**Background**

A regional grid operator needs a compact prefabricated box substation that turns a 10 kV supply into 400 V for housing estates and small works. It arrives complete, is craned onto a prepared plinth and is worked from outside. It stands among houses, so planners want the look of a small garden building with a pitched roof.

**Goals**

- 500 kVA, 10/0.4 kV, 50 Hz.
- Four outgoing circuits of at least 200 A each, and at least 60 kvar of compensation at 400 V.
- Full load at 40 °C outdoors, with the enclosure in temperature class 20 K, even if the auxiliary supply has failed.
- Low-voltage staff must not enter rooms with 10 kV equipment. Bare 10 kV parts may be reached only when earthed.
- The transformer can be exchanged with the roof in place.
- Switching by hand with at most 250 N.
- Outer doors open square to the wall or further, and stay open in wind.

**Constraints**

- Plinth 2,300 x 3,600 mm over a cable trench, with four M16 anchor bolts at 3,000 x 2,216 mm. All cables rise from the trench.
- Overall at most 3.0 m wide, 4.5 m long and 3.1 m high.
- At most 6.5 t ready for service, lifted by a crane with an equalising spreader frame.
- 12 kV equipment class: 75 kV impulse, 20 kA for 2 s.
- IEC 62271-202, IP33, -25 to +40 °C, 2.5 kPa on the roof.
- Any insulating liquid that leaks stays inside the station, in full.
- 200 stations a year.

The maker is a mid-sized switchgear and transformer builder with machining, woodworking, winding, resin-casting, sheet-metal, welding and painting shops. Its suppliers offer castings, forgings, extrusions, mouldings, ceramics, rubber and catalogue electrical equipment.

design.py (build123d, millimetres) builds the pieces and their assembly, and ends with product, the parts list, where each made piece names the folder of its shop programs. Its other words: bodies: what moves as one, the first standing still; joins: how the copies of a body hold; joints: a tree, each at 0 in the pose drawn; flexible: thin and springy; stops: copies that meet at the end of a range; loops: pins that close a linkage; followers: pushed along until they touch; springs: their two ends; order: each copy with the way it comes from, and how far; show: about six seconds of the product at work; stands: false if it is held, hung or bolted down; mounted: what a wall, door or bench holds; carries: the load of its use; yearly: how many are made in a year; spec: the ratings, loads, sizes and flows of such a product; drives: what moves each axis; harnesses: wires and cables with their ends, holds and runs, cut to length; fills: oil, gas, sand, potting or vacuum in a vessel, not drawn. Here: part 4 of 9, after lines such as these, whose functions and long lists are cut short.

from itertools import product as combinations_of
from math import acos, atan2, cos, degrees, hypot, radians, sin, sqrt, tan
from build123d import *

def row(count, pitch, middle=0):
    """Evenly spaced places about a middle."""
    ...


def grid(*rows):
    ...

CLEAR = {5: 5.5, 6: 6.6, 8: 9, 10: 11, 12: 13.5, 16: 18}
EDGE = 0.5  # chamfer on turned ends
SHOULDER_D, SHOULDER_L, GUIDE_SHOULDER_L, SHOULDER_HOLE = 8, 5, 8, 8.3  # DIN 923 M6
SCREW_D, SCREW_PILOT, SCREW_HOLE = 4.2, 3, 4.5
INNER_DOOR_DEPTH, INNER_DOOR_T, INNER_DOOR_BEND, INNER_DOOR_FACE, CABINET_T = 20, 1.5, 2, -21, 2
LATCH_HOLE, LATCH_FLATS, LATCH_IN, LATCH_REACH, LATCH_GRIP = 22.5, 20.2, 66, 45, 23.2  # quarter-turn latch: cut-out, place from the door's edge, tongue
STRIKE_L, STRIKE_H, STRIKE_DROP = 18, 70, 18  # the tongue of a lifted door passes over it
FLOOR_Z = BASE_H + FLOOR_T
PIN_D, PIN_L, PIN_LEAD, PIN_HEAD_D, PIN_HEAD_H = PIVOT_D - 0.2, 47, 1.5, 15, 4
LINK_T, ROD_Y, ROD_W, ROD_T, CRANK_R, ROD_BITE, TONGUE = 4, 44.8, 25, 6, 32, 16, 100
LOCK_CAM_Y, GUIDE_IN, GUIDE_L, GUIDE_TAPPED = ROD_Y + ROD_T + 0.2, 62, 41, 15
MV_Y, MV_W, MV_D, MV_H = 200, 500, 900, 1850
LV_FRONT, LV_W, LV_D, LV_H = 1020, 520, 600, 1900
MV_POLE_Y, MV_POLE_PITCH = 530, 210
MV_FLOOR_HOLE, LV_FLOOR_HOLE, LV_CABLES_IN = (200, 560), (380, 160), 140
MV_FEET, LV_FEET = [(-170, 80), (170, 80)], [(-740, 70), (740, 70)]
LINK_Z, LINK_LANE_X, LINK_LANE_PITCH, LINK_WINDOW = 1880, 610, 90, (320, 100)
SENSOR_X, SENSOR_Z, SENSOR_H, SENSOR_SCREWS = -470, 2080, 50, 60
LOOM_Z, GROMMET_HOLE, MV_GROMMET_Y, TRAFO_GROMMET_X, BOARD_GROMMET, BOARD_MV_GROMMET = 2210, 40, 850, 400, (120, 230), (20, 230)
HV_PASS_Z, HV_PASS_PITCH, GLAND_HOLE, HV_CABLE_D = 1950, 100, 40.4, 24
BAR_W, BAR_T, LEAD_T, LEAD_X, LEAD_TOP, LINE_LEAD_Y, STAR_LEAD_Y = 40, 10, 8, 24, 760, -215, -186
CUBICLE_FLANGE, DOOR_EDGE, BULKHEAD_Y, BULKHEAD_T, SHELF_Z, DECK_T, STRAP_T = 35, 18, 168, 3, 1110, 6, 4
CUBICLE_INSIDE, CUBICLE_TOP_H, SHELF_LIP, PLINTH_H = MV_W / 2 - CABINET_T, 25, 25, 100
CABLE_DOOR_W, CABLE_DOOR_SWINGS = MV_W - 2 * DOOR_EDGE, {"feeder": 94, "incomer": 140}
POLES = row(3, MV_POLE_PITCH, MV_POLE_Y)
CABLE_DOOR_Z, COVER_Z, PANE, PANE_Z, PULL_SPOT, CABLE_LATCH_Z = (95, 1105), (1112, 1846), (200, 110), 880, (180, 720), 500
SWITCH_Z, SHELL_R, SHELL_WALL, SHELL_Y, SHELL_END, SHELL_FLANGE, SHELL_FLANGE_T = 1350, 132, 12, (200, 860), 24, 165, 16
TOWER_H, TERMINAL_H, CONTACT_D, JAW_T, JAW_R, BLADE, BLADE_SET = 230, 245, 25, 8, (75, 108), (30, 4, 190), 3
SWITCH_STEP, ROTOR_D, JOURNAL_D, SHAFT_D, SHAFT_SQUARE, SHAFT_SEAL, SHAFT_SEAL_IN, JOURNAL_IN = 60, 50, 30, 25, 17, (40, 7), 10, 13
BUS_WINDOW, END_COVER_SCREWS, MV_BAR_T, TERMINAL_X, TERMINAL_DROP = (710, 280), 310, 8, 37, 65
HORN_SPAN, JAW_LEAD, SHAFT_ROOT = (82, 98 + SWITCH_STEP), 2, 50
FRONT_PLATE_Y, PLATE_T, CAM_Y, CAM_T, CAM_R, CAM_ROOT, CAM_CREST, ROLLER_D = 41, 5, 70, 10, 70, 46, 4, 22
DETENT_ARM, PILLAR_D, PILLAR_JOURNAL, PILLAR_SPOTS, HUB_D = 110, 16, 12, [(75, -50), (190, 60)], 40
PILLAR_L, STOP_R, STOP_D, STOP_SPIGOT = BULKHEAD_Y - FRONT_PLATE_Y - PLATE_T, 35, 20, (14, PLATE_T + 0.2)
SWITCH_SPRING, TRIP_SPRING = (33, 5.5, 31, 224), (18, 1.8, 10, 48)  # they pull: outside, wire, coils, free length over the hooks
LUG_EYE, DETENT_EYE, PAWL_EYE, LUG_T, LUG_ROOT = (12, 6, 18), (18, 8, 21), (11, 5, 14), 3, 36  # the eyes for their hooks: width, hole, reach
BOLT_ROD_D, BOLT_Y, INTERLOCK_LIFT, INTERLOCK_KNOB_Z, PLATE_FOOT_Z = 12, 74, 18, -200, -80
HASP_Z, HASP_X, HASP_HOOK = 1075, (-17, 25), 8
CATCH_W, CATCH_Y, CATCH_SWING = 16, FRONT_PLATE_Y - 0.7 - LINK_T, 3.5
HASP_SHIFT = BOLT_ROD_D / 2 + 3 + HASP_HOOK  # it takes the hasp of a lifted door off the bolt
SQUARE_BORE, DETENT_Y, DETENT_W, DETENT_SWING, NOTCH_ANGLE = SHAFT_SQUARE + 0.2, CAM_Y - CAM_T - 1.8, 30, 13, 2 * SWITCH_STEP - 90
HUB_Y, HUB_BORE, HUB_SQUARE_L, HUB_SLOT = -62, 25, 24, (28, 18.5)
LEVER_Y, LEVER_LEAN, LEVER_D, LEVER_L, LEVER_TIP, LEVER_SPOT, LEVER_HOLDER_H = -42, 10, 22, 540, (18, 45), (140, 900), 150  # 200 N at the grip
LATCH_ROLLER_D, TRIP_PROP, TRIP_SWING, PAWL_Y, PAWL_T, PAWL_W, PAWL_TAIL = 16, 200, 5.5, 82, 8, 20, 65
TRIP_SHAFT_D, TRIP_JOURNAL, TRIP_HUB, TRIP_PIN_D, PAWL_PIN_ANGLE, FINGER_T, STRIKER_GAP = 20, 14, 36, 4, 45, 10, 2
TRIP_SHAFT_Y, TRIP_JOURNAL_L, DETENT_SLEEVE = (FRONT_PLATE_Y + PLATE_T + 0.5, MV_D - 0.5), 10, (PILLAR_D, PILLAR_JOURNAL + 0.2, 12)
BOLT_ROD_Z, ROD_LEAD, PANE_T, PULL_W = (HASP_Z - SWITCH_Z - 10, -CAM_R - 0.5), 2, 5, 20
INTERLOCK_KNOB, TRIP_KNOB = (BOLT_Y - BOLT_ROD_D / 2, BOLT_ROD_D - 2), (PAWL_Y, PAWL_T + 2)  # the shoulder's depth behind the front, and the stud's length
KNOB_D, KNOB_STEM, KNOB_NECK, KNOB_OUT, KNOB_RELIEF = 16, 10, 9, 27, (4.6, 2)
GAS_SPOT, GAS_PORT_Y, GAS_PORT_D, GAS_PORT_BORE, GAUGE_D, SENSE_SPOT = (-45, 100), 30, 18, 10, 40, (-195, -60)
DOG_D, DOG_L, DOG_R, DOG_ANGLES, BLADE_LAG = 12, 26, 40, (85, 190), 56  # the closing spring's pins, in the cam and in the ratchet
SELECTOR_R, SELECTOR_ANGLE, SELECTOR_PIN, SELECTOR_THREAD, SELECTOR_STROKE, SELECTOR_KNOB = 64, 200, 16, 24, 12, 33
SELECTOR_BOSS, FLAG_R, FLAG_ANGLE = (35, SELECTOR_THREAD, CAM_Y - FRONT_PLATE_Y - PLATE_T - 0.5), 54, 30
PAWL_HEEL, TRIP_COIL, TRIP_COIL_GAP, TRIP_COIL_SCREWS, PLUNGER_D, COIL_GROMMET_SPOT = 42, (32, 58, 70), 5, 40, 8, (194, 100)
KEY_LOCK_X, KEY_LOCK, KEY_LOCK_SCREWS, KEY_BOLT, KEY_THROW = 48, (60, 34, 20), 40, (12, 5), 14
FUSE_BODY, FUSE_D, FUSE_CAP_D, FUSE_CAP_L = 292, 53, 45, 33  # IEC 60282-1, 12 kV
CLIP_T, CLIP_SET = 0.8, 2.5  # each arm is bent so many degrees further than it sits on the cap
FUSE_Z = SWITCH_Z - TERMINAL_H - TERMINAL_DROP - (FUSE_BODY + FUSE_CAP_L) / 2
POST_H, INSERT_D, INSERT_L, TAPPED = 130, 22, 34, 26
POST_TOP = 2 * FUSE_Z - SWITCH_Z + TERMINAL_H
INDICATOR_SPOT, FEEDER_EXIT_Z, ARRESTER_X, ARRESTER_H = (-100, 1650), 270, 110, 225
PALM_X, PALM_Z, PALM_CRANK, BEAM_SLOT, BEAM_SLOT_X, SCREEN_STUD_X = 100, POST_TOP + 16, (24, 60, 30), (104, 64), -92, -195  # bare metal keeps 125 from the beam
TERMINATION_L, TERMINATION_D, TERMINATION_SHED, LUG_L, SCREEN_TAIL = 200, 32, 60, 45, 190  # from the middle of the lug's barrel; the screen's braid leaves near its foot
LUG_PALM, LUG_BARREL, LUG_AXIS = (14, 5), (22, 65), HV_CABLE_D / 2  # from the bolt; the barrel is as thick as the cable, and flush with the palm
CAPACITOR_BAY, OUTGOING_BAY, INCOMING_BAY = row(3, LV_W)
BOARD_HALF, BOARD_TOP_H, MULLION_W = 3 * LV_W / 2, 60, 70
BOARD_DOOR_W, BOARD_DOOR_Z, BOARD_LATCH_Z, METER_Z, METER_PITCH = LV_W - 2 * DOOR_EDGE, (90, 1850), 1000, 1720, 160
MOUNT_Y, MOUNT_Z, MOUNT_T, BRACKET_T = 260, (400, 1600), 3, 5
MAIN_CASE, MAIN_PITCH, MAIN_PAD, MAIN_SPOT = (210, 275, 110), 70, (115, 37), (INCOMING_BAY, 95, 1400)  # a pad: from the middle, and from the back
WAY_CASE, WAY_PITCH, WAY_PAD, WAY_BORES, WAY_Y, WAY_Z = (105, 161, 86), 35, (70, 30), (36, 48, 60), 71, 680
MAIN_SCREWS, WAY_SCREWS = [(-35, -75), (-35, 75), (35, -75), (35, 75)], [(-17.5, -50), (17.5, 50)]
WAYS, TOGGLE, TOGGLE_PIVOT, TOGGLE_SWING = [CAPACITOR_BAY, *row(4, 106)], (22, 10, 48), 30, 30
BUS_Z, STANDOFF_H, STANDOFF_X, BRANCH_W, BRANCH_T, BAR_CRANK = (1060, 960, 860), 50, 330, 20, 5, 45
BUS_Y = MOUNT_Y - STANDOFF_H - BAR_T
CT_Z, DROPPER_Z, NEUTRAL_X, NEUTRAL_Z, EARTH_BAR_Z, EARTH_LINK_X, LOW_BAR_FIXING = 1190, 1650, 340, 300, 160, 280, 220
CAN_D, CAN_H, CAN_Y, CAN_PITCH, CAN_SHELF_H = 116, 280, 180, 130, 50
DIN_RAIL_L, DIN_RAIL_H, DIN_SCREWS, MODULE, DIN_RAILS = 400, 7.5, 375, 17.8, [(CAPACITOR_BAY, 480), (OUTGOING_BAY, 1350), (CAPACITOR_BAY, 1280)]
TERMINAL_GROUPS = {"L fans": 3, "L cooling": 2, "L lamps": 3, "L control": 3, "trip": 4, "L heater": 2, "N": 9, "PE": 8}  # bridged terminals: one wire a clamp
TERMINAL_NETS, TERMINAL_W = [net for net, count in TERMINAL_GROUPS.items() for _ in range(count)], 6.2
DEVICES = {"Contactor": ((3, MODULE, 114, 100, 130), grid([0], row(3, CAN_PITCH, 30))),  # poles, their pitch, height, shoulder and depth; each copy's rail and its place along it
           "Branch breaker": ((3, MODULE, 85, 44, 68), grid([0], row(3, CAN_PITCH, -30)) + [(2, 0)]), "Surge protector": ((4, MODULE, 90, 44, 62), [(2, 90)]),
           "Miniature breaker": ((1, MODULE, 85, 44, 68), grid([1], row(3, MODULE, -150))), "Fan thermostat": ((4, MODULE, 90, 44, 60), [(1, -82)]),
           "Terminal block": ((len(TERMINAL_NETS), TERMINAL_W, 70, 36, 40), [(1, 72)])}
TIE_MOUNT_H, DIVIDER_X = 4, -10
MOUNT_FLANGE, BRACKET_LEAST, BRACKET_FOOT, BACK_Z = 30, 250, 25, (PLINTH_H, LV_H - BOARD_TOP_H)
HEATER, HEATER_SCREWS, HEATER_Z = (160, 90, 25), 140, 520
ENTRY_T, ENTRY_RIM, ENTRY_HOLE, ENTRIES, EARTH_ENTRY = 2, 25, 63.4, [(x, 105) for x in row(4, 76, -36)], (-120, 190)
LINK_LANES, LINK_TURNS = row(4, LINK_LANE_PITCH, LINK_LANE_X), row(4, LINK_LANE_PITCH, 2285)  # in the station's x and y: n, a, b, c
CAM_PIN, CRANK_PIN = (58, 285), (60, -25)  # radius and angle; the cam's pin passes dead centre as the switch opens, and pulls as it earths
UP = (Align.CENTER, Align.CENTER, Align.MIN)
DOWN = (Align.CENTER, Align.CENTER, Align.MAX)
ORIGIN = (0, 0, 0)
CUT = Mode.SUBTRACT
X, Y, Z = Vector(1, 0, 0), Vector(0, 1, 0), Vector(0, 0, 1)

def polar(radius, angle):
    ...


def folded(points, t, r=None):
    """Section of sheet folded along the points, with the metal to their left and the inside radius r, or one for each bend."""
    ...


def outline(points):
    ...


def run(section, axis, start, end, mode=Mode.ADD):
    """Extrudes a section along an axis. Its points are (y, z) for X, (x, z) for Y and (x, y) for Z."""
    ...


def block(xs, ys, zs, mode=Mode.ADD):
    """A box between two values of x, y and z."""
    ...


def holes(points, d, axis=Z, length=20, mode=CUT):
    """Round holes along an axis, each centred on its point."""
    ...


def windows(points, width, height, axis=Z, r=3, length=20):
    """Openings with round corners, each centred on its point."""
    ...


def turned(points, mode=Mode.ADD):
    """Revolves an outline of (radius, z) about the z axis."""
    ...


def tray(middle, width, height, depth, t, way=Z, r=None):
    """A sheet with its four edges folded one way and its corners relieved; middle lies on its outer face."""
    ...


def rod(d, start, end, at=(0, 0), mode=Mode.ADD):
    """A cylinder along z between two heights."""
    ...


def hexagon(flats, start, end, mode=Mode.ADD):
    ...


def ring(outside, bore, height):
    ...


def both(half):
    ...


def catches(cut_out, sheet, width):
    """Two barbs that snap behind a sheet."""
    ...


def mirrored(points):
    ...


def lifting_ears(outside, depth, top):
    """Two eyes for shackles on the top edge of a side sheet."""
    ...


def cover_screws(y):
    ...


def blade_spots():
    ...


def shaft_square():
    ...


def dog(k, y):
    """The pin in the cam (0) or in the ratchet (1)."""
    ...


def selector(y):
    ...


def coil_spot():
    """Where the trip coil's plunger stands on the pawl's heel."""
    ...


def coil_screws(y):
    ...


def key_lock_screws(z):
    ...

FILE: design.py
def make_switch_rotor():
    length = SHELL_Y[1] - SHELL_Y[0]
    with BuildPart() as part:
        holes([(0, MV_POLE_Y, 0)], ROTOR_D, Y, length - 2 * SHELL_END - 0.6, Mode.ADD)
        holes([(0, MV_POLE_Y, 0)], JOURNAL_D, Y, length - 2 * JOURNAL_IN, Mode.ADD)
        holes([(0, y, 0) for middle in row(2, MV_POLE_PITCH, MV_POLE_Y) for y in row(3, 60, middle)], ROTOR_D + 40, Y, 8, Mode.ADD)  # creepage ribs
        with Locations(*[(0, y, 0) for y in POLES]):
            Box(ROTOR_D + 4, 40, ROTOR_D + 4)
        run(outline(shaft_square()), Y, SHELL_Y[0], SHELL_Y[0] + JOURNAL_IN + SHAFT_ROOT, CUT)
        with Locations(*blade_spots()), Locations((0, BLADE_SET + BLADE[1] / 2, 0)):
            Box(*BLADE, mode=CUT)
    return part.part


def make_shaft_seal():
    return ring(SHAFT_SEAL[0], SHAFT_D, SHAFT_SEAL[1])


def roller_z():
    """The roller's height over the shaft as it lies in a notch."""
    across, up = polar(CAM_R, 90 - SWITCH_STEP / 2)
    return CAM_ROOT + ROLLER_D / 2 * hypot(across, up - CAM_ROOT) / across


def pillars(y):
    """The detent's pivot and two spacers."""
    return [(x, y, z) for x, z in ((-DETENT_ARM, roller_z()), *PILLAR_SPOTS)]


def make_mechanism_pillar():
    with BuildPart() as part:
        rod(PILLAR_D, 0, BULKHEAD_Y - DETENT_Y - CAM_T - 0.2)
        rod(PILLAR_JOURNAL, 0, PILLAR_L)
        rod(8, PILLAR_L - TAPPED, PILLAR_L, mode=CUT)
    return part.part


def make_stop_pillar():
    """It takes the cam's blow at both ends of its travel. Its spigot sits in the front plate, and the door catch hangs on its end."""
    spigot, length = STOP_SPIGOT
    with BuildPart() as part:
        rod(STOP_D, 0, PILLAR_L)
        rod(spigot, PILLAR_L, PILLAR_L + length)
        chamfer(part.edges().sort_by(Axis.Z)[-1], EDGE)
        rod(6, PILLAR_L + length - GUIDE_TAPPED, PILLAR_L + length, mode=CUT)
    return part.part


def make_detent_sleeve():
    return ring(*DETENT_SLEEVE)


def latch_roller(y):
    """Where the pawl's roller lies in the notch of the closed cam."""
    x, z = polar(CAM_R - INTERLOCK_LIFT + LATCH_ROLLER_D / 2, NOTCH_ANGLE)
    return Vector(x, y, z)


def trip_axis(y):
    """Square to the notch's flank, so that the cam's push doesn't turn the pawl."""
    x, z = polar(TRIP_PROP, NOTCH_ANGLE - 90)
    return latch_roller(y) + (x, 0, z)


def make_mechanism_plate():
    """Its flange backs the interlock bolt just under the cam."""
    pivot, low, top = trip_axis(FRONT_PLATE_Y), PLATE_FOOT_Z + 3 * PLATE_T, 80
    left, right, leg, foot = -DETENT_ARM - 25, PILLAR_SPOTS[1][0] + 20, pivot.X - 50, pivot.Z - 22
    with BuildPart() as part:
        run(outline([(left, low), (leg, low), (leg, foot), (right, foot), (right, top), (left, top)]), Y, FRONT_PLATE_Y, FRONT_PLATE_Y + PLATE_T)
        fillet(part.edges().filter_by(Axis.Y), 10)
        run(folded([(FRONT_PLATE_Y, low), (FRONT_PLATE_Y, PLATE_FOOT_Z), (BOLT_Y + BOLT_ROD_D / 3, PLATE_FOOT_Z)], PLATE_T, 8), X, *both(CAM_R))
        holes(pillars(FRONT_PLATE_Y), CLEAR[8], Y)
        holes([(0, FRONT_PLATE_Y, 0)], HUB_D + 0.3, Y)
        holes([(0, FRONT_PLATE_Y, -STOP_R)], STOP_SPIGOT[0] + 0.3, Y)
        holes([pivot], TRIP_JOURNAL + 0.3, Y)
        holes([(0, BOLT_Y, PLATE_FOOT_Z)], BOLT_ROD_D + 0.4)
        holes([selector(FRONT_PLATE_Y)], SELECTOR_THREAD + 0.5, Y)
        holes([coil_spot() + spot for spot in coil_screws(FRONT_PLATE_Y)], CLEAR[5], Y)
        with BuildSketch(Plane(pivot, X, -Y)):
            SlotArc(Edge.make_circle(-pivot.Z, start_angle=90 - TRIP_SWING - degrees(0.2 / pivot.Z), end_angle=91), KNOB_STEM + 0.4)  # ends the trip knob's travel
        extrude(amount=-PLATE_T, mode=CUT)
    return part.part

def cam_disc():
    """Seen from the front in the closed place; it turns clockwise."""
    play = degrees(0.3 / STOP_R)
    with BuildSketch(Plane.XZ, mode=Mode.PRIVATE) as disc:
        Circle(CAM_R)
        for at in row(3, SWITCH_STEP, 90 + SWITCH_STEP):
            Polygon(polar(CAM_ROOT, at), polar(CAM_R, at - SWITCH_STEP / 2), polar(2 * CAM_R, at), polar(CAM_R, at + SWITCH_STEP / 2), align=None, mode=CUT)
        fillet([disc.vertices().sort_by_distance(polar(CAM_R, at))[0] for at in row(2, SWITCH_STEP, 90 + SWITCH_STEP)], CAM_CREST)
        SlotArc(Edge.make_circle(STOP_R, start_angle=play - 90, end_angle=NOTCH_ANGLE - play), STOP_D + 0.6, mode=CUT)
        with PolarLocations(CAM_R, 1, NOTCH_ANGLE):
            RectangleRounded(2 * INTERLOCK_LIFT, LATCH_ROLLER_D + 0.4, 1.5, mode=CUT)  # takes the latch roller when closed, and the interlock bolt when earthed
        SlotArc(Edge.make_circle(SELECTOR_R, start_angle=SELECTOR_ANGLE, end_angle=SELECTOR_ANGLE + SWITCH_STEP), SELECTOR_PIN + 0.6, mode=CUT)  # its end meets the selector's pin at open
        RectangleRounded(SQUARE_BORE, SQUARE_BORE, 1, mode=CUT)
    return disc.sketch


def cam_ramp():
    """From the root of the open notch up to the rim, just past the closed place."""
    return Edge.make_three_point_arc(polar(CAM_ROOT, 90 + SWITCH_STEP), polar((CAM_ROOT + CAM_R) / 2, 85 + SWITCH_STEP / 2), polar(CAM_R, 80))


def make_trip_cam():
    """It has a ramp in place of the closed notch: closing charges the spring, which opens the switch once the pawl lets go."""
    ramp = cam_ramp()
    rim = Edge.make_circle(CAM_R, start_angle=90 - SWITCH_STEP / 2, end_angle=80)
    lobe = Face(Wire([ramp, rim, Edge.make_line(rim @ 0, polar(STOP_R, 90)), Edge.make_line(polar(STOP_R, 90), ramp @ 0)]))
    with BuildPart() as part:
        extrude(cam_disc(), CAM_T, Y)
        run(outline([ramp @ 0, polar(CAM_ROOT, 90), polar(2 * CAM_R, 90 + SWITCH_STEP / 2)]), Y, 0, CAM_T, CUT)
        run(lobe, Y, 0, CAM_T)
        holes([crank_pin(CAM_PIN, CAM_T / 2)], 6, Y)
        holes([dog(0, CAM_T / 2)], DOG_D, Y)
    return part.part


def charged():
    """The angle by which the ramp has lifted the detent lever when the feeder switch is closed."""
    ramp = cam_ramp()
    span, reach = ramp.arc_center - (-DETENT_ARM, roller_z()), ramp.radius + ROLLER_D / 2
    return degrees(atan2(span.Y, span.X) + acos((DETENT_ARM ** 2 + span.length ** 2 - reach ** 2) / (2 * DETENT_ARM * span.length)))


def detent_place(lift):
    return Pos(pillars(DETENT_Y)[0]) * Rot(0, -lift, 0) * Pos(DETENT_ARM, 0, 0)


def make_detent_lever():
    with BuildPart() as part:
        with BuildSketch(Plane.XZ):
            RectangleRounded(2 * DETENT_ARM + 40, DETENT_W, 4)
        extrude(amount=-CAM_T)
        holes([(-DETENT_ARM, 0, 0)], PILLAR_JOURNAL + 0.1, Y)
        holes([ORIGIN], 10, Y)
        hook_eye(DETENT_ARM, DETENT_EYE, CAM_T)
    return part.part


def cam_follower(d, width, stud, length):
    with BuildPart() as part:
        turned([(0, -length), (stud / 2, -length), (stud / 2, 0), (stud / 2 + 3, 0), (stud / 2 + 3, 1), (d / 2, 1), (d / 2, width + 1), (0, width + 1)])
        hexagon(stud / 2, width - 3, width + 1, CUT)
    return part.part


def make_detent_roller():
    return cam_follower(ROLLER_D, 12, 10, CAM_T)


def make_latch_roller():
    return cam_follower(LATCH_ROLLER_D, 11, 6, 7.5)


def hooked(size, lug, hole, eye, t):
    """The ends of a spring whose hooks bear in a lug on the shelf and in the eye of a lever of thickness t."""
    outside, wire, *_ = size
    low, inside = lug + Z * LUG_EYE[2], outside / 2 - wire
    way = (hole - low).normalized()
    seats = [(d - wire) / 2 - inside + sqrt(inside ** 2 - through ** 2 / 4) for d, through in ((LUG_EYE[1], LUG_T), (eye[1], t))]
    return low + way * seats[0], hole - way * seats[1]


def spring_lugs():
    """Under the detent lever's end, and under the pawl's tail."""
    shelf = SHELF_Z + BULKHEAD_T - SWITCH_Z
    return [Vector(DETENT_ARM, DETENT_Y + CAM_T / 2, shelf), Vector(trip_axis(0).X - PAWL_TAIL, PAWL_Y + PAWL_T / 2, shelf)]


def spring_ends(lift):
    hole = detent_place(lift) * Pos(DETENT_ARM, CAM_T / 2, -DETENT_EYE[2])
    return hooked(SWITCH_SPRING, spring_lugs()[0], hole.position, DETENT_EYE, CAM_T)


def coil_spring(size, ends):
    outside, wire, *_ = size
    return ring(outside, outside - 2 * wire, round((ends[1] - ends[0]).length, 1))


def make_opening_spring():
    return coil_spring(SWITCH_SPRING, spring_ends(charged()))  # 1030 N and 37 N m on the cam, against 22 N m of contact friction


def trip_spring_ends():
    return hooked(TRIP_SPRING, spring_lugs()[1], trip_axis(PAWL_Y + PAWL_T / 2) - (PAWL_TAIL, 0, PAWL_EYE[2]), PAWL_EYE, PAWL_T)


def hook_eye(x, eye, t):
    """The tongue under a lever that takes a spring's hook."""
    width, hole, reach = eye
    with BuildSketch(Plane.XZ, mode=Mode.PRIVATE) as tongue:
        SlotCenterPoint((x, -reach / 2), (x, -reach), width)
    extrude(tongue.sketch, amount=-t)
    holes([(x, 0, -reach)], hole, Y)


def make_spring_lug():
    """A channel that is welded along both heels, with an ear on each leg: one for the switch's spring, one for the pawl's."""
    (width, hole, reach), (first, second) = LUG_EYE, spring_lugs()
    ears, top, shoulder = [Vector(ORIGIN), second - first], reach + width / 2, reach - hole / 2
    with BuildPart() as part:
        near, far = -LUG_T / 2, ears[1].Y + LUG_T / 2
        run(folded([(near, top), (near, 0), (far, 0), (far, top)], LUG_T), X, ears[1].X - LUG_ROOT / 2, LUG_ROOT / 2)
        for ear in ears:
            windows([ear + (x, 0, shoulder + LUG_ROOT / 2) for x in both(LUG_ROOT + width / 2)], 2 * LUG_ROOT, LUG_ROOT, Y, length=2 * LUG_T)
            holes([ear + Z * reach], hole, Y)
        fillet(part.edges().filter_by(Axis.Y).group_by(Axis.Z)[-1], 4)
    return part.part


def make_trip_spring():
    return coil_spring(TRIP_SPRING, trip_spring_ends())


def trip_pins():
    """The place along the trip shaft and the way of each cross pin: the pawl's, then the fingers'."""
    return [(PAWL_Y + PAWL_T / 2, X.rotate(Axis.Y, -PAWL_PIN_ANGLE)), *[(y, X) for y in POLES]]


def make_trip_shaft():
    near, far = TRIP_SHAFT_Y
    with BuildPart() as part:
        holes([(0, (near + far) / 2, 0)], TRIP_SHAFT_D, Y, far - near, Mode.ADD)
        holes([(0, (near + far) / 2, 0)], TRIP_JOURNAL, Y, far - near + 2 * TRIP_JOURNAL_L, Mode.ADD)
        chamfer([e for e in part.edges().filter_by(GeomType.CIRCLE) if not near - 1 < e.center().Y < far + 1], PIN_LEAD)
        for y, way in trip_pins():
            holes([(0, y, 0)], TRIP_PIN_D, way, TRIP_HUB)
    return part.part


def make_trip_pawl():
    pivot = trip_axis(0)
    arms = [polar(TRIP_PROP, NOTCH_ANGLE + 90), (0, -pivot.Z), (-PAWL_TAIL - PAWL_EYE[0] / 2, 0), (PAWL_HEEL + PLUNGER_D / 2, 0)]  # roller, knob, spring and trip coil
    with BuildPart() as part:
        with BuildSketch(Plane.XZ) as blank:
            Circle(TRIP_HUB / 2)
            for end in arms:
                SlotCenterPoint(Vector(end) / 2, end, PAWL_W)
            fillet([v for v in blank.vertices() if TRIP_HUB < Vector(v).length < PAWL_TAIL and v.Y > PAWL_W], 3)
            Circle(TRIP_SHAFT_D / 2 + 0.1, mode=CUT)
        extrude(amount=-PAWL_T)
        holes([(x, 0, z) for x, z in arms[:2]], 6, Y)
        hook_eye(-PAWL_TAIL, PAWL_EYE, PAWL_T)
        holes([(0, PAWL_T / 2, 0)], TRIP_PIN_D, trip_pins()[0][1], TRIP_HUB + 2)
    return part.part


def make_trip_finger():
    """Its toe lies over a fuse's striker."""
    pivot, half = trip_axis(0), TRIP_HUB / 2
    toe, sole = -pivot.X - 8, FUSE_Z + FUSE_BODY / 2 + FUSE_CAP_L + STRIKER_GAP - SWITCH_Z - pivot.Z
    with BuildPart() as part:
        run(outline([(toe, sole), (-30, sole), (half, -half), (half, half), (-half, half), (-half, -half), (-54, sole + 24), (toe, sole + 9)]), Y, *both(FINGER_T / 2))
        fillet(part.edges().filter_by(Axis.Y), 4)
        holes([ORIGIN], TRIP_SHAFT_D + 0.2, Y)
        holes([ORIGIN], TRIP_PIN_D, X, TRIP_HUB)
    return part.part


def make_spring_pin():
    with BuildPart() as part:
        Cylinder(TRIP_PIN_D / 2, TRIP_HUB - 4)
        Cylinder(TRIP_PIN_D / 2 - 0.8, TRIP_HUB, mode=CUT)
    return part.part


def make_operating_hub():
    """The lever leans outward in the slot, clear of the next cubicle, and has 35 degrees of play: past the crest the switch runs ahead of the hand."""
    with BuildPart() as part:
        holes([(0, (HUB_Y + CAM_Y) / 2, 0)], HUB_D, Y, CAM_Y - HUB_Y, Mode.ADD)
        holes([(0, HUB_Y, 0)], HUB_BORE, Y, 2 * (CAM_Y - HUB_SQUARE_L - HUB_Y))
        block(both(SQUARE_BORE / 2), (CAM_Y - HUB_SQUARE_L, CAM_Y), both(SQUARE_BORE / 2), CUT)
        with BuildSketch(Pos(0, LEVER_Y, 0) * Rot(LEVER_LEAN, 0, 0)):
            SlotOverall(*HUB_SLOT)
        extrude(amount=HUB_D, both=True, mode=CUT)
    return part.part


def make_operating_lever():
    with BuildPart() as part:
        rod(LEVER_TIP[0], -LEVER_TIP[1], 0)
        rod(LEVER_D, 0, LEVER_L - LEVER_TIP[1])
        ends = part.edges().filter_by(GeomType.CIRCLE).sort_by(Axis.Z)
        chamfer([ends[0], ends[-1]], ROD_LEAD)
    return part.part


def make_lever_holder():
    with BuildPart() as part:
        run(folded([(-48, -BULKHEAD_T), (0, -BULKHEAD_T), (0, LEVER_HOLDER_H), (-48, LEVER_HOLDER_H)], BULKHEAD_T), Y, *both(20))
        holes([(-28, 0, 0)], LEVER_TIP[0] + 0.5)
        holes([(-28, 0, LEVER_HOLDER_H)], LEVER_D + 0.5)
    return part.part


def make_position_flag():
    with BuildPart() as part:
        with BuildSketch(Plane.XZ):
            Circle(CAM_R + 5)
            Circle(HUB_D / 2 + 0.1, mode=CUT)
            with PolarLocations(FLAG_R, 1, FLAG_ANGLE):
                Rectangle(22, 5, rotation=90 - FLAG_ANGLE, mode=CUT)  # closed
            with PolarLocations(FLAG_R, 1, FLAG_ANGLE + SWITCH_STEP):
                Circle(9, mode=CUT)  # open
            with PolarLocations(FLAG_R, 1, FLAG_ANGLE + 2 * SWITCH_STEP):
                RegularPolygon(12, 3, rotation=270 - FLAG_ANGLE, mode=CUT)  # earthed
            SlotArc(Edge.make_circle(SELECTOR_R + 6, start_angle=SELECTOR_ANGLE, end_angle=SELECTOR_ANGLE + 2 * SWITCH_STEP), 2 * SELECTOR_THREAD, mode=CUT)  # clears the selector
        extrude(amount=-CABINET_T)
    return part.part


def make_interlock_bolt():
    with BuildPart() as part:
        rod(BOLT_ROD_D, *BOLT_ROD_Z)
        chamfer(part.edges().filter_by(GeomType.CIRCLE), ROD_LEAD)
        holes([(0, 0, INTERLOCK_KNOB_Z)], 6, Y)
    return part.part


def make_door_catch():
    """The hasp of the shut door holds it aside. When the door opens, its ledge swings under the lifted knob, and the switch stays locked in earth."""
    edge, tip, tail = HASP_X[0], -KNOB_STEM / 2 - 1.5, HASP_Z - SWITCH_Z + STOP_R - 2 * STRAP_T
    back, ledge, eye = edge - CATCH_W, INTERLOCK_KNOB_Z + INTERLOCK_LIFT + STOP_R - KNOB_STEM / 2 - 1, 11
    corners = [(back, tail), (edge, tail), (edge, ledge - 24), (tip, ledge - 10), (tip, ledge), (edge, ledge), (edge, -3 * eye), (eye, -eye), (eye, eye), (back, eye)]
    with BuildPart() as part:
        run(outline(corners), Y, 0, LINK_T)
        fillet(part.edges().filter_by(Axis.Y), 1)
        holes([ORIGIN], SHOULDER_HOLE, Y)
    return part.part


def stem_knob(reach, stud):
    """It screws into its bolt or pawl, and stands out through the cover."""
    (relief, width), neck, top, r = KNOB_RELIEF, reach + KNOB_NECK, reach + KNOB_OUT, KNOB_D / 2
    with BuildPart() as part:
        rod(6, -stud, -width)
        chamfer(part.edges().sort_by(Axis.Z)[0], EDGE)
        rod(relief, -width, 0)
        rod(KNOB_STEM, 0, neck)
        turned([(0, neck), (KNOB_STEM / 2, neck), (r, neck + ROD_LEAD), (r, top - ROD_LEAD), (r - ROD_LEAD, top), (0, top)])
    return part.part


def make_interlock_knob():
    return stem_knob(*INTERLOCK_KNOB)


def make_trip_knob():
    return stem_knob(*TRIP_KNOB)


def make_mechanism_cover():
    with BuildPart() as part:
        block(both(MV_W / 2 - 5), (-CABINET_T, 0), COVER_Z)
        holes(cover_screws(0), SCREW_HOLE, Y)
        holes([(0, 0, SWITCH_Z)], HUB_D + 3, Y)
        holes([crank_pin((FLAG_R, FLAG_ANGLE), 0) + Z * SWITCH_Z], 32, Y)  # shows the flag
        holes([selector(0) + Z * SWITCH_Z], SELECTOR_KNOB + 2, Y)
        holes([(KEY_LOCK_X + x, 0, SWITCH_Z + INTERLOCK_KNOB_Z + up) for x, up, _ in key_lock_screws(0)], CLEAR[5], Y)
        holes([(GAS_SPOT[0], 0, SWITCH_Z + GAS_SPOT[1])], GAUGE_D + 3, Y)
        windows([(trip_axis(0).X + 7, 0, SWITCH_Z)], KNOB_STEM + 20, KNOB_STEM + 3, Y)
        windows([(0, 0, SWITCH_Z + INTERLOCK_KNOB_Z + INTERLOCK_LIFT / 2)], KNOB_STEM + 1, INTERLOCK_LIFT + KNOB_STEM, Y, r=2)  # ends the interlock knob's travel
        windows([(INDICATOR_SPOT[0], 0, INDICATOR_SPOT[1])], 92, 45, Y, r=0.5)
    return part.part


def panel_instrument(bezel, cut_out, sheet):
    with BuildPart() as part:
        Box(*bezel, 12, align=UP)
        block(both(0.4 * bezel[0]), both(0.3 * bezel[1]), (11.5, 12), CUT)
        Box(cut_out[0] - 1, cut_out[1] - 1, 60, align=DOWN)
        catches(cut_out[0], sheet, 12)
    return part.part


def make_voltage_indicator():
    return panel_instrument((96, 48), (92, 45), CABINET_T)


def inner_door(width, heights):
    tray((0, INNER_DOOR_FACE, sum(heights) / 2), width, heights[1] - heights[0], INNER_DOOR_DEPTH, INNER_DOOR_T, Y, INNER_DOOR_BEND)


def make_cable_door():
    with BuildPart() as part:
        inner_door(CABLE_DOOR_W, CABLE_DOOR_Z)
        latch_hole(CABLE_DOOR_W, CABLE_LATCH_Z, HASP_SHIFT)
        windows([(0, INNER_DOOR_FACE, PANE_Z)], *PANE, Y, r=15)
    return part.part


def make_inspection_pane():
    with BuildPart() as part:
        block(both(PANE[0] / 2 + 20), (0, PANE_T), both(PANE[1] / 2 + 20))
    return part.part


def make_door_pull():
    with BuildPart() as part:
        run(folded([(0, -80), (0, -55), (-28, -55), (-28, 55), (0, 55), (0, 80)], BULKHEAD_T), X, *both(PULL_W / 2))
    return part.part


def make_door_hasp():
    """A hook round the interlock bolt, with a ramp that pushes the door catch aside."""
    back, end, (near, far), ramp = INNER_DOOR_FACE + INNER_DOOR_T, BOLT_Y + 22, row(2, BOLT_ROD_D + 1, BOLT_Y), CATCH_Y + LINK_T + 3
    with BuildPart() as part:
        run(folded([(end, 0), (back, 0), (back, -45)], STRAP_T), X, *HASP_X)
        holes([(0, BOLT_Y, 0)], BOLT_ROD_D + 1)
        run(outline([(HASP_X[0], ramp), (-HASP_HOOK, near), (0, near), (0, far), (-HASP_HOOK, far), (-HASP_HOOK, end), (HASP_X[0], end)]), Z, *both(STRAP_T), CUT)
    return part.part


def make_mv_terminal():
    outer = -TERMINAL_X - MV_BAR_T
    with BuildPart() as part:
        run(folded([(20, 0), (outer, 0), (outer, -TERMINAL_DROP - 20)], MV_BAR_T), Y, *both(BAR_W / 2))
        holes([ORIGIN], CLEAR[12])
        holes([(outer, 0, -TERMINAL_DROP)], CLEAR[12], X)  # takes an M12 cable lug or a fuse clip
    return part.part


def make_cable_palm():
    """It leads from a fuse's foot to the lug of a hanging termination, and leaves the fuse room to come out."""
    (start, end, rise), hole, x = PALM_CRANK, PALM_Z - POST_TOP - MV_BAR_T, PALM_X - MV_BAR_T
    with BuildPart() as part:
        run(folded([(-BAR_W / 2, 0), (start, 0), (end, rise), (x, rise), (x, hole - 17)], MV_BAR_T), Y, *both(BAR_W / 2))
        holes([ORIGIN], CLEAR[12])
        holes([(PALM_X, 0, hole)], CLEAR[12], X)
    return part.part


def make_cable_lug():
    """Its palm lies on x = 0, with a hole of 13 for M12, as DIN 46235 has it."""
    (past, t), (start, end) = LUG_PALM, LUG_BARREL
    with BuildPart() as part:
        block((0, t), both(LUG_AXIS), (-past, start))
        holes([(LUG_AXIS, 0, (start + end) / 2)], HV_CABLE_D, Z, end - start, Mode.ADD)
        holes([ORIGIN], 13, X)
    return part.part


def make_cable_termination():
    """A cold-shrink sleeve from the lug's barrel over the cut end of the screen, with a stress cone and three sheds."""
    r, shed, foot = TERMINATION_D / 2, TERMINATION_SHED / 2, LUG_L + TERMINATION_L
    sheds = [p for z in row(3, 30, LUG_L + 45) for p in ((r, z - 4), (shed, z - 1), (shed, z + 1), (r, z + 4))]
    with BuildPart() as part:
        turned([(HV_CABLE_D / 2, LUG_BARREL[0]), (r, LUG_BARREL[0]), *sheds, (r, foot), (HV_CABLE_D / 2, foot)])
    return part.part


def make_mv_busbar():
    with BuildPart() as part:
        with BuildSketch():
            SlotCenterToCenter(MV_W, BAR_W)
        extrude(amount=MV_BAR_T)
        holes([(x, 0, 0) for x in both(MV_W / 2)], CLEAR[12])
    return part.part


def make_fuse_clip():
    r, back, wrap, throat = FUSE_CAP_D / 2 - 0.2, CLIP_T - TERMINAL_X, radians(35), 16
    waist = (r - throat * cos(wrap)) / sin(wrap)
    arm, radii = [(26, 23), (waist, throat), (0, r / cos(wrap)), (-waist, throat), (back, throat)], [2.5, r, 2.5, 2]
    with BuildPart() as part:
        run(folded([*[(x, -y) for x, y in arm], *arm[::-1]], CLIP_T, radii + radii[::-1]), Z, *both(15))
        holes([(back, 0, 0)], CLEAR[12], X, 6)
    return part.part


def make_hv_fuse():
    with BuildPart() as part:
        Cylinder(FUSE_D / 2, FUSE_BODY)
        Cylinder(FUSE_CAP_D / 2, FUSE_BODY + 2 * FUSE_CAP_L)
    return part.part


def make_post_insulator():
    sheds = [p for z in row(4, 27, POST_H / 2) for p in ((26, z - 7), (45, z - 3), (45, z + 1), (26, z + 7))]
    with BuildPart() as part:
        turned([(0, 0), (32, 0), *sheds, (26, POST_H), (0, POST_H)])
        hexagon(INSERT_D, 0, INSERT_L, CUT)
        hexagon(INSERT_D, POST_H - INSERT_L, POST_H, CUT)
    return part.part


def make_insulator_insert():
    with BuildPart() as part:
        hexagon(INSERT_D, -INSERT_L, 0)
        rod(12, -TAPPED, 0, mode=CUT)
    return part.part


def make_support_beam():
    with BuildPart() as part:
        run(folded([(45, -40), (45, 0), (-45, 0), (-45, -40)], BULKHEAD_T), X, *both(CUBICLE_INSIDE))
        holes([ORIGIN, (ARRESTER_X, 0, 0)], CLEAR[12])
        windows([(BEAM_SLOT_X, 0, 0)], *BEAM_SLOT, r=20)  # the 10 kV cable passes here
    return part.part


def make_surge_arrester():
    sheds = [p for z in row(6, 30, 115) for p in ((24, z - 4), (45, z - 5), (45, z - 2), (24, z + 8))]
    with BuildPart() as part:
        turned([(0, 22), (6, 22), (6, 0), (24, 0), *sheds, (24, ARRESTER_H), (5, ARRESTER_H), (5, ARRESTER_H + 25), (0, ARRESTER_H + 25)])
        hexagon(16, ARRESTER_H, ARRESTER_H + 10)  # its terminal nut
    return part.part


# ---- Pieces: LV board and links

def board_pan(depth):
    tray((0, LV_D / 2, 0), 2 * (BOARD_HALF - CABINET_T), LV_D - 2 * CABINET_T, depth, CABINET_T)


def entry_screws(z):
    return grid(both(LV_FLOOR_HOLE[0] / 2 + ENTRY_RIM - 10), row(2, LV_FLOOR_HOLE[1] - 20, LV_CABLES_IN), [z])


def plate_bolts(x):
    return [(x, MOUNT_Y + MOUNT_FLANGE - 11, z) for z in row(2, 1000, sum(MOUNT_Z) / 2)]


def back_screws(x):
    return [(x, LV_D - 16, z) for z in row(3, 700, sum(BACK_Z) / 2)]


def make_board_floor():
    with BuildPart() as part:
        board_pan(PLINTH_H)
        windows([(0, LV_CABLES_IN, 0)], *LV_FLOOR_HOLE, r=20)
        holes([(x, y, 0) for x, y in LV_FEET], CLEAR[12])
        holes(entry_screws(0), SCREW_PILOT)
    return part.part


def make_cable_entry_plate():
    with BuildPart() as part:
        with BuildSketch(), Locations((0, LV_CABLES_IN)):
            RectangleRounded(*(size + 2 * ENTRY_RIM for size in LV_FLOOR_HOLE), 5)
        extrude(amount=ENTRY_T)
        holes([(*spot, 0) for spot in ENTRIES], ENTRY_HOLE)  # for M63 glands on the outgoing cables
        holes([(*EARTH_ENTRY, 0)], GROMMET_HOLE)
        holes(entry_screws(0), SCREW_HOLE)
    return part.part


def make_blind_grommet():
    r = ENTRY_HOLE / 2
    with BuildPart() as part:
        turned([(0, 3), (r + 4, 3), (r + 4, 0), (r, 0), (r, -ENTRY_T), (r + 2, -ENTRY_T), (r, -ENTRY_T - 3), (r - 5, -ENTRY_T - 3), (r - 5, 1), (0, 1)])
    return part.part


def make_board_roof():
    with BuildPart() as part:
        board_pan(BOARD_TOP_H)
        windows(grid(row(3, LV_W), [0], row(2, 14, 25)), 360, 6, Y, r=2)  # warm air leaves here
        holes([(-x, y, 0) for x, y in (BOARD_GROMMET, BOARD_MV_GROMMET)], GROMMET_HOLE)
    return part.part


def board_end():
    run(folded([(BOARD_HALF - CUBICLE_FLANGE, 0), (BOARD_HALF, 0), (BOARD_HALF, LV_D + CABINET_T)], CABINET_T), Z, 0, LV_H)
    lifting_ears(BOARD_HALF, LV_D, LV_H)
    holes(plate_bolts(BOARD_HALF), CLEAR[6], X)
    holes(back_screws(BOARD_HALF), SCREW_HOLE, X)


def make_board_left_end():
    with BuildPart() as part:
        board_end()
        mirror(about=Plane.YZ, mode=Mode.REPLACE)
    return part.part


def make_board_right_end():
    with BuildPart() as part:
        board_end()
        strike(BOARD_HALF - CUBICLE_FLANGE, 0, BOARD_LATCH_Z)
        windows([(BOARD_HALF, LV_FRONT - LINK_LANE_X, LINK_Z - FLOOR_Z)], *LINK_WINDOW, X)
    return part.part


def make_board_back():
    half = BOARD_HALF - CABINET_T
    with BuildPart() as part:
        run(folded(mirrored([(half, CABINET_T - MOUNT_FLANGE), (half, CABINET_T)]), CABINET_T), Z, *BACK_Z)
        holes([(x, y - LV_D, z) for side in both(half) for x, y, z in back_screws(side)], SCREW_PILOT, X)
        holes(grid(both(LOW_BAR_FIXING), [0], (EARTH_BAR_Z, NEUTRAL_Z)), CLEAR[10], Y)
        holes([(EARTH_LINK_X, 0, EARTH_BAR_Z)], CLEAR[10], Y)
    return part.part


def make_board_mullion():
    with BuildPart() as part:
        block(both(MULLION_W / 2), (0, CABINET_T), (0, LV_H))
        strike(-MULLION_W / 2, 0, BOARD_LATCH_Z)
    return part.part


def make_board_divider():
    with BuildPart() as part:
        run(folded([(DIVIDER_X, MOUNT_Y), (DIVIDER_X, CABINET_T), (12, CABINET_T)], CABINET_T), Z, PLINTH_H, LV_H - BOARD_TOP_H)
        windows([(DIVIDER_X, MOUNT_Y, BUS_Z[1])], 200, 320, X, r=15)  # busbars
    return part.part


def din_screws(y):
    return [(x, y, z) for middle, z in DIN_RAILS for x in row(2, DIN_SCREWS, middle)]


def heater_screws(y):
    return [(x, y, HEATER_Z) for x in row(2, HEATER_SCREWS, INCOMING_BAY)]


def make_mounting_plate():
    with BuildPart() as part:
        tray((0, MOUNT_Y, sum(MOUNT_Z) / 2), 2 * (BOARD_HALF - CABINET_T), MOUNT_Z[1] - MOUNT_Z[0], MOUNT_FLANGE, MOUNT_T, Y)
        holes(grid(both(STANDOFF_X), [MOUNT_Y], BUS_Z), CLEAR[10], Y)
        holes(din_screws(MOUNT_Y) + heater_screws(MOUNT_Y), 5, Y)  # tapped in the sheet: each thread strips at 7 kN
        holes(plate_bolts(-BOARD_HALF) + plate_bolts(BOARD_HALF), 6, X)
    return part.part


def breaker_bracket(xs, case, back, screws):
    """A hat section that brings its breakers forward to the door; air rises through it."""
    half, rise = max(xs[-1] - xs[0] + case[0] + 4 * BRACKET_T, BRACKET_LEAST) / 2, MOUNT_Y - back - BRACKET_T
    with BuildPart() as part:
        run(folded(mirrored([(-half - BRACKET_FOOT, rise), (-half, rise), (-half, 0)]), BRACKET_T), Z, *both(screws[-1][1] + 20))
        holes([(x + dx, 0, z) for x in xs for dx, z in screws], 5, Y)
    return part.part


def make_main_bracket():
    return breaker_bracket([0], MAIN_CASE, MAIN_SPOT[1], MAIN_SCREWS)


def make_outgoing_bracket():
    return breaker_bracket(WAYS[1:], WAY_CASE, WAY_Y, WAY_SCREWS)


def make_single_bracket():
    return breaker_bracket([0], WAY_CASE, WAY_Y, WAY_SCREWS)


def moulded_breaker(case, pitch, pad, bolt_d, screws):
    """Its back lies on z = 0."""
    (width, height, depth), (reach, level), (toggle_w, toggle_t, _) = case, pad, TOGGLE
    Box(width, height, depth - 6, align=UP)
    Box(width - 20, 0.45 * height, depth, align=UP)
    with Locations(*grid(row(3, pitch), both(height / 2), [level])):
        Box(pitch - 8, 2 * (height - 2 * reach) + 2, depth, align=UP, mode=CUT)
    holes(grid(row(3, pitch), both(reach), [level]), bolt_d, Z, 4 * bolt_d)
    for spot in screws:
        rod(CLEAR[5], 0, depth, spot, CUT)
        rod(11, 20, depth, spot, CUT)
    with Locations((0, 0, depth - TOGGLE_PIVOT)):
        holes([ORIGIN], 2 * toggle_t + 0.2, X, toggle_w + 0.4)
        with Locations(*[Rot(angle, 0, 0) for angle in row(3, TOGGLE_SWING / 2)]):
            Box(toggle_w + 0.4, toggle_t, depth, align=UP, mode=CUT)


def make_main_breaker():
    with BuildPart() as part:
        moulded_breaker(MAIN_CASE, MAIN_PITCH, MAIN_PAD, 12, MAIN_SCREWS)
    return part.part


def make_way_breaker():
    with BuildPart() as part:
        moulded_breaker(WAY_CASE, WAY_PITCH, WAY_PAD, 8, WAY_SCREWS)
        for x in row(3, WAY_PITCH):
            block(row(2, WAY_PITCH - 10, x), (-WAY_CASE[1] / 2, 10 - WAY_PAD[0]), (0, 68))  # tunnel terminal for the outgoing cables
        holes(grid(row(3, WAY_PITCH), [-WAY_CASE[1] / 2], WAY_BORES), 8, Y, 30)
    return part.part


def toggle(longer):
    width, t, length = TOGGLE
    with BuildPart() as part:
        Box(width, t, length + longer, align=UP)
        fillet(part.edges().filter_by(Axis.X).group_by(Axis.Z)[-1], 3)
        holes([ORIGIN], 2 * t, X, width, Mode.ADD)
    return part.part


def make_main_toggle():
    return toggle(20)


def make_way_toggle():
    return toggle(0)


def make_standoff_insulator():
    with BuildPart() as part:
        rod(36, 0, STANDOFF_H)
        hexagon(46, 15, STANDOFF_H - 15)
        holes([ORIGIN, (0, 0, STANDOFF_H)], 10, Z, 38)
    return part.part


def busbar(phase):
    ways, feed = [x + (phase - 1) * WAY_PITCH for x in WAYS], INCOMING_BAY + (phase - 1) * MAIN_PITCH
    with BuildPart() as part:
        block((ways[0] - BAR_W / 2, feed + BAR_W / 2), (0, BAR_T), both(BAR_W / 2))
        for xs, d in ((ways, 8), (both(STANDOFF_X), CLEAR[10]), ([feed], CLEAR[12])):
            holes([(x, 0, 0) for x in xs], d, Y)
    return part.part


def make_busbar_a():
    return busbar(0)


def make_busbar_b():
    return busbar(1)


def make_busbar_c():
    return busbar(2)


def cranked_bar(width, t, hole, low, level, high):
    """Two upright ends and a level run between them; low and high are the (y, z) of their holes on the rear faces."""
    with BuildPart() as part:
        run(folded([(low[0], low[1] - width / 2), (low[0], level), (high[0], level), (high[0], high[1] + width / 2)], t), X, *both(width / 2))
        holes([(0, *low), (0, *high)], hole, Y)
    return part.part


def branch(phase):
    return cranked_bar(BRANCH_W, BRANCH_T, CLEAR[8], (WAY_Y - WAY_PAD[1], WAY_Z + WAY_PAD[0]), BUS_Z[phase] - BAR_CRANK, (BUS_Y, BUS_Z[phase]))


def make_branch_a():
    return branch(0)


def make_branch_b():
    return branch(1)


def make_branch_c():
    return branch(2)


def main_pad(way):
    return MAIN_SPOT[1] - MAIN_PAD[1], MAIN_SPOT[2] + way * MAIN_PAD[0]


def tail(phase):
    return cranked_bar(BAR_W, BAR_T, CLEAR[12], (BUS_Y, BUS_Z[phase]), BUS_Z[phase] + BAR_CRANK, main_pad(-1))


def make_tail_a():
    return tail(0)


def make_tail_b():
    return tail(1)


def make_tail_c():
    return tail(2)


def link_lap(lane):
    """Where a dropper's rear face meets its link bar."""
    return LV_FRONT - LINK_LANES[lane] - BAR_T / 2, LINK_Z - FLOOR_Z


def dropper(phase):
    return cranked_bar(BAR_W, BAR_T, CLEAR[12], main_pad(1), DROPPER_Z, link_lap(phase + 1))


def make_dropper_a():
    return dropper(0)


def make_dropper_b():
    return dropper(1)


def make_dropper_c():
    return dropper(2)


def make_dropper_n():
    ends = NEUTRAL_Z, link_lap(0)[1]
    with BuildPart() as part:
        block(both(BAR_W / 2), (-BAR_T, 0), (ends[0] - BAR_W / 2, ends[1] + BAR_W / 2))
        holes([(0, 0, z) for z in ends], CLEAR[12], Y)
    return part.part


def low_bar(t, end):
    block((-LOW_BAR_FIXING - BAR_W / 2, end + BAR_W / 2), (-t, 0), both(BAR_W / 2))
    holes([(x, 0, 0) for x in (*both(LOW_BAR_FIXING), EARTH_LINK_X)], CLEAR[10], Y)
    holes([(x, 0, 0) for x in WAYS[1:]], CLEAR[8], Y)  # lugs of the outgoing cables


def make_neutral_bar():
    with BuildPart() as part:
        low_bar(BAR_T, NEUTRAL_X)
        holes([(NEUTRAL_X, 0, 0)], CLEAR[12], Y)
    return part.part


def make_earth_bar():
    with BuildPart() as part:
        low_bar(BRANCH_T, EARTH_LINK_X)
    return part.part

def make_neutral_earth_link():
    return cranked_bar(BAR_W, BRANCH_T, CLEAR[10], (LV_D - BRANCH_T, EARTH_BAR_Z), (EARTH_BAR_Z + NEUTRAL_Z) / 2, (link_lap(0)[0], NEUTRAL_Z))


def make_current_transformer():
    with BuildPart() as part:
        Box(61, 78, 30)
        fillet(part.edges().filter_by(Axis.Z), 8)
        block(both(BAR_W / 2 + 0.25), (-BAR_T / 2 - 0.5, BAR_T / 2), both(15), CUT)
        block(both(8), (-BAR_T / 2 - 8, -BAR_T / 2 - 0.5), (0, 27))
        for d, y, length in ((5, -BAR_T, 10), (8.5, -BAR_T - 7, 4)):  # its own clamp screw
            holes([(0, y, 21)], d, Y, length, Mode.ADD)
    return part.part


def make_capacitor_shelf():
    half = 1.5 * CAN_PITCH
    with BuildPart() as part:
        run(folded([(half, CABINET_T), (half, CAN_SHELF_H), (-half, CAN_SHELF_H), (-half, CABINET_T)], MOUNT_T), Y, *both(CAN_PITCH / 2))
        holes([(x, 0, CAN_SHELF_H) for x in row(3, CAN_PITCH)], CLEAR[12])
    return part.part


def make_power_capacitor():
    with BuildPart() as part:
        rod(CAN_D, 0, CAN_H)
        fillet(part.edges().filter_by(GeomType.CIRCLE), 4)
        rod(12, -16, 0)
        block(both(24), both(20), (CAN_H, CAN_H + 35))
        holes([(x, -20, CAN_H + 18) for x in row(3, 15)], 8, Y)
    return part.part


def make_din_rail():
    with BuildPart() as part:
        lip = [(13.5, 0), (13.5, DIN_RAIL_H - 1), (17.5, DIN_RAIL_H - 1), (17.5, DIN_RAIL_H), (12.5, DIN_RAIL_H), (12.5, 1)]
        run(outline(mirrored(lip)), X, *both(DIN_RAIL_L / 2))
        windows([(x, 0, 0) for x in row(16, 25)], 15, 5.3, r=2.5)
    return part.part


def rail_device(name):
    """A modular case on an EN 60715 foot; z = 0 lies on the rail's lips."""
    poles, pitch, height, shoulder, depth = DEVICES[name][0]
    with BuildPart() as part:
        side = [(17.6, 0), (17.6, -1.2), (16.4, -1.2), (17.6, -5), (height / 2, -5), (height / 2, shoulder), (22.5, shoulder), (22.5, depth)]
        run(outline(mirrored(side)), X, *both(poles * pitch / 2 - 0.1))
        holes(grid(row(poles, pitch), both(height / 2), [shoulder / 2]), min(8, pitch - 1.2), Y)  # terminals
        holes(grid(row(poles, pitch), both(height / 2 - 7), [shoulder]), min(6, pitch - 2.2), Z, 10)
    return part.part


def make_contactor():
    return rail_device("Contactor")


def make_miniature_breaker():
    return rail_device("Miniature breaker")


def make_surge_protector():
    return rail_device("Surge protector")


def make_fan_thermostat():
    return rail_device("Fan thermostat")


def make_branch_breaker():
    return rail_device("Branch breaker")


def make_terminal_block():
    poles, pitch, *_, depth = DEVICES["Terminal block"][0]
    with BuildPart() as part:
        add(rail_device("Terminal block"))
        for group in TERMINAL_GROUPS:
            xs = [x for x, net in zip(row(poles, pitch), TERMINAL_NETS) if net == group]
            block((xs[0] - 2, xs[-1] + 2), both(2), (depth, depth + 2))  # plug-in bridge
    return part.part


def make_tie_mount():
    with BuildPart() as part:
        Box(20, 20, 1.5, align=UP)
        Box(8, 10, TIE_MOUNT_H, align=UP)
        block(both(4), both(2.6), (1.5, 3), CUT)
    return part.part


def make_cabinet_heater():
    length, width, height = HEATER
    with BuildPart() as part:
        Box(length, 30, 3, align=UP)
        Box(length - 40, width, 10, align=UP)
        with GridLocations(13, 0, 10, 1):
            Box(3, width, height, align=UP)
        holes([(x, 0, 0) for x in both(HEATER_SCREWS / 2)], CLEAR[5])
    return part.part


def make_room_sensor():
    with BuildPart() as part:
        Box(SENSOR_SCREWS + 14, 16, 5, align=UP)
        Box(SENSOR_SCREWS - 16, SENSOR_H, 24, align=UP)
        with Locations(*[(x, 0, 24) for x in row(5, 7)]):
            Box(2.5, SENSOR_H - 14, 6, mode=CUT)
        holes([(x, 0, 0) for x in both(SENSOR_SCREWS / 2)], SCREW_HOLE)
    return part.part


def make_panel_meter():
    return panel_instrument((96, 96), (92, 92), INNER_DOOR_T)


def make_power_factor_controller():
    return panel_instrument((96, 96), (92, 92), INNER_DOOR_T)


def strike(x, y, z, shift=0):
    """The ear on a post's edge that the latch's tongue turns behind."""
    with BuildSketch(Plane((x - shift / 2, y, z - STRIKE_DROP), X, Y), mode=Mode.PRIVATE) as ear:
        RectangleRounded(2 * STRIKE_L + shift, STRIKE_H, 4)
    extrude(ear.sketch, amount=CABINET_T)


def latch_hole(width, z, shift=0):
    with BuildSketch(Plane.XZ, mode=Mode.PRIVATE) as cut_out:
        with Locations((width / 2 - LATCH_IN - shift, z)):
            Circle(LATCH_HOLE / 2)
            Rectangle(LATCH_FLATS, LATCH_HOLE + 1, mode=Mode.INTERSECT)
    extrude(cut_out.sketch, amount=-INNER_DOOR_FACE, mode=CUT)


def board_door(toggles, meters):
    with BuildPart() as part:
        inner_door(BOARD_DOOR_W, BOARD_DOOR_Z)
        latch_hole(BOARD_DOOR_W, BOARD_LATCH_Z)
        windows([(x, INNER_DOOR_FACE, z) for x, z in toggles], 56, 60, Y)
        windows([(0, INNER_DOOR_FACE, z) for z in row(6, 16, 220)], 300, 6, Y, r=2)  # cool air enters here
        if meters:
            windows([(x, INNER_DOOR_FACE, METER_Z) for x in row(meters, METER_PITCH)], 92, 92, Y, r=0.5)  # IEC 61554
    return part.part


def make_capacitor_door():
    return board_door([(0, WAY_Z)], 1)


def make_outgoing_door():
    return board_door([(x, WAY_Z) for x in WAYS[1:]], 0)


def make_incoming_door():
    return board_door([(0, MAIN_SPOT[2])], 2)


DROPPER_X = [NEUTRAL_X, *row(3, MAIN_PITCH, INCOMING_BAY)]
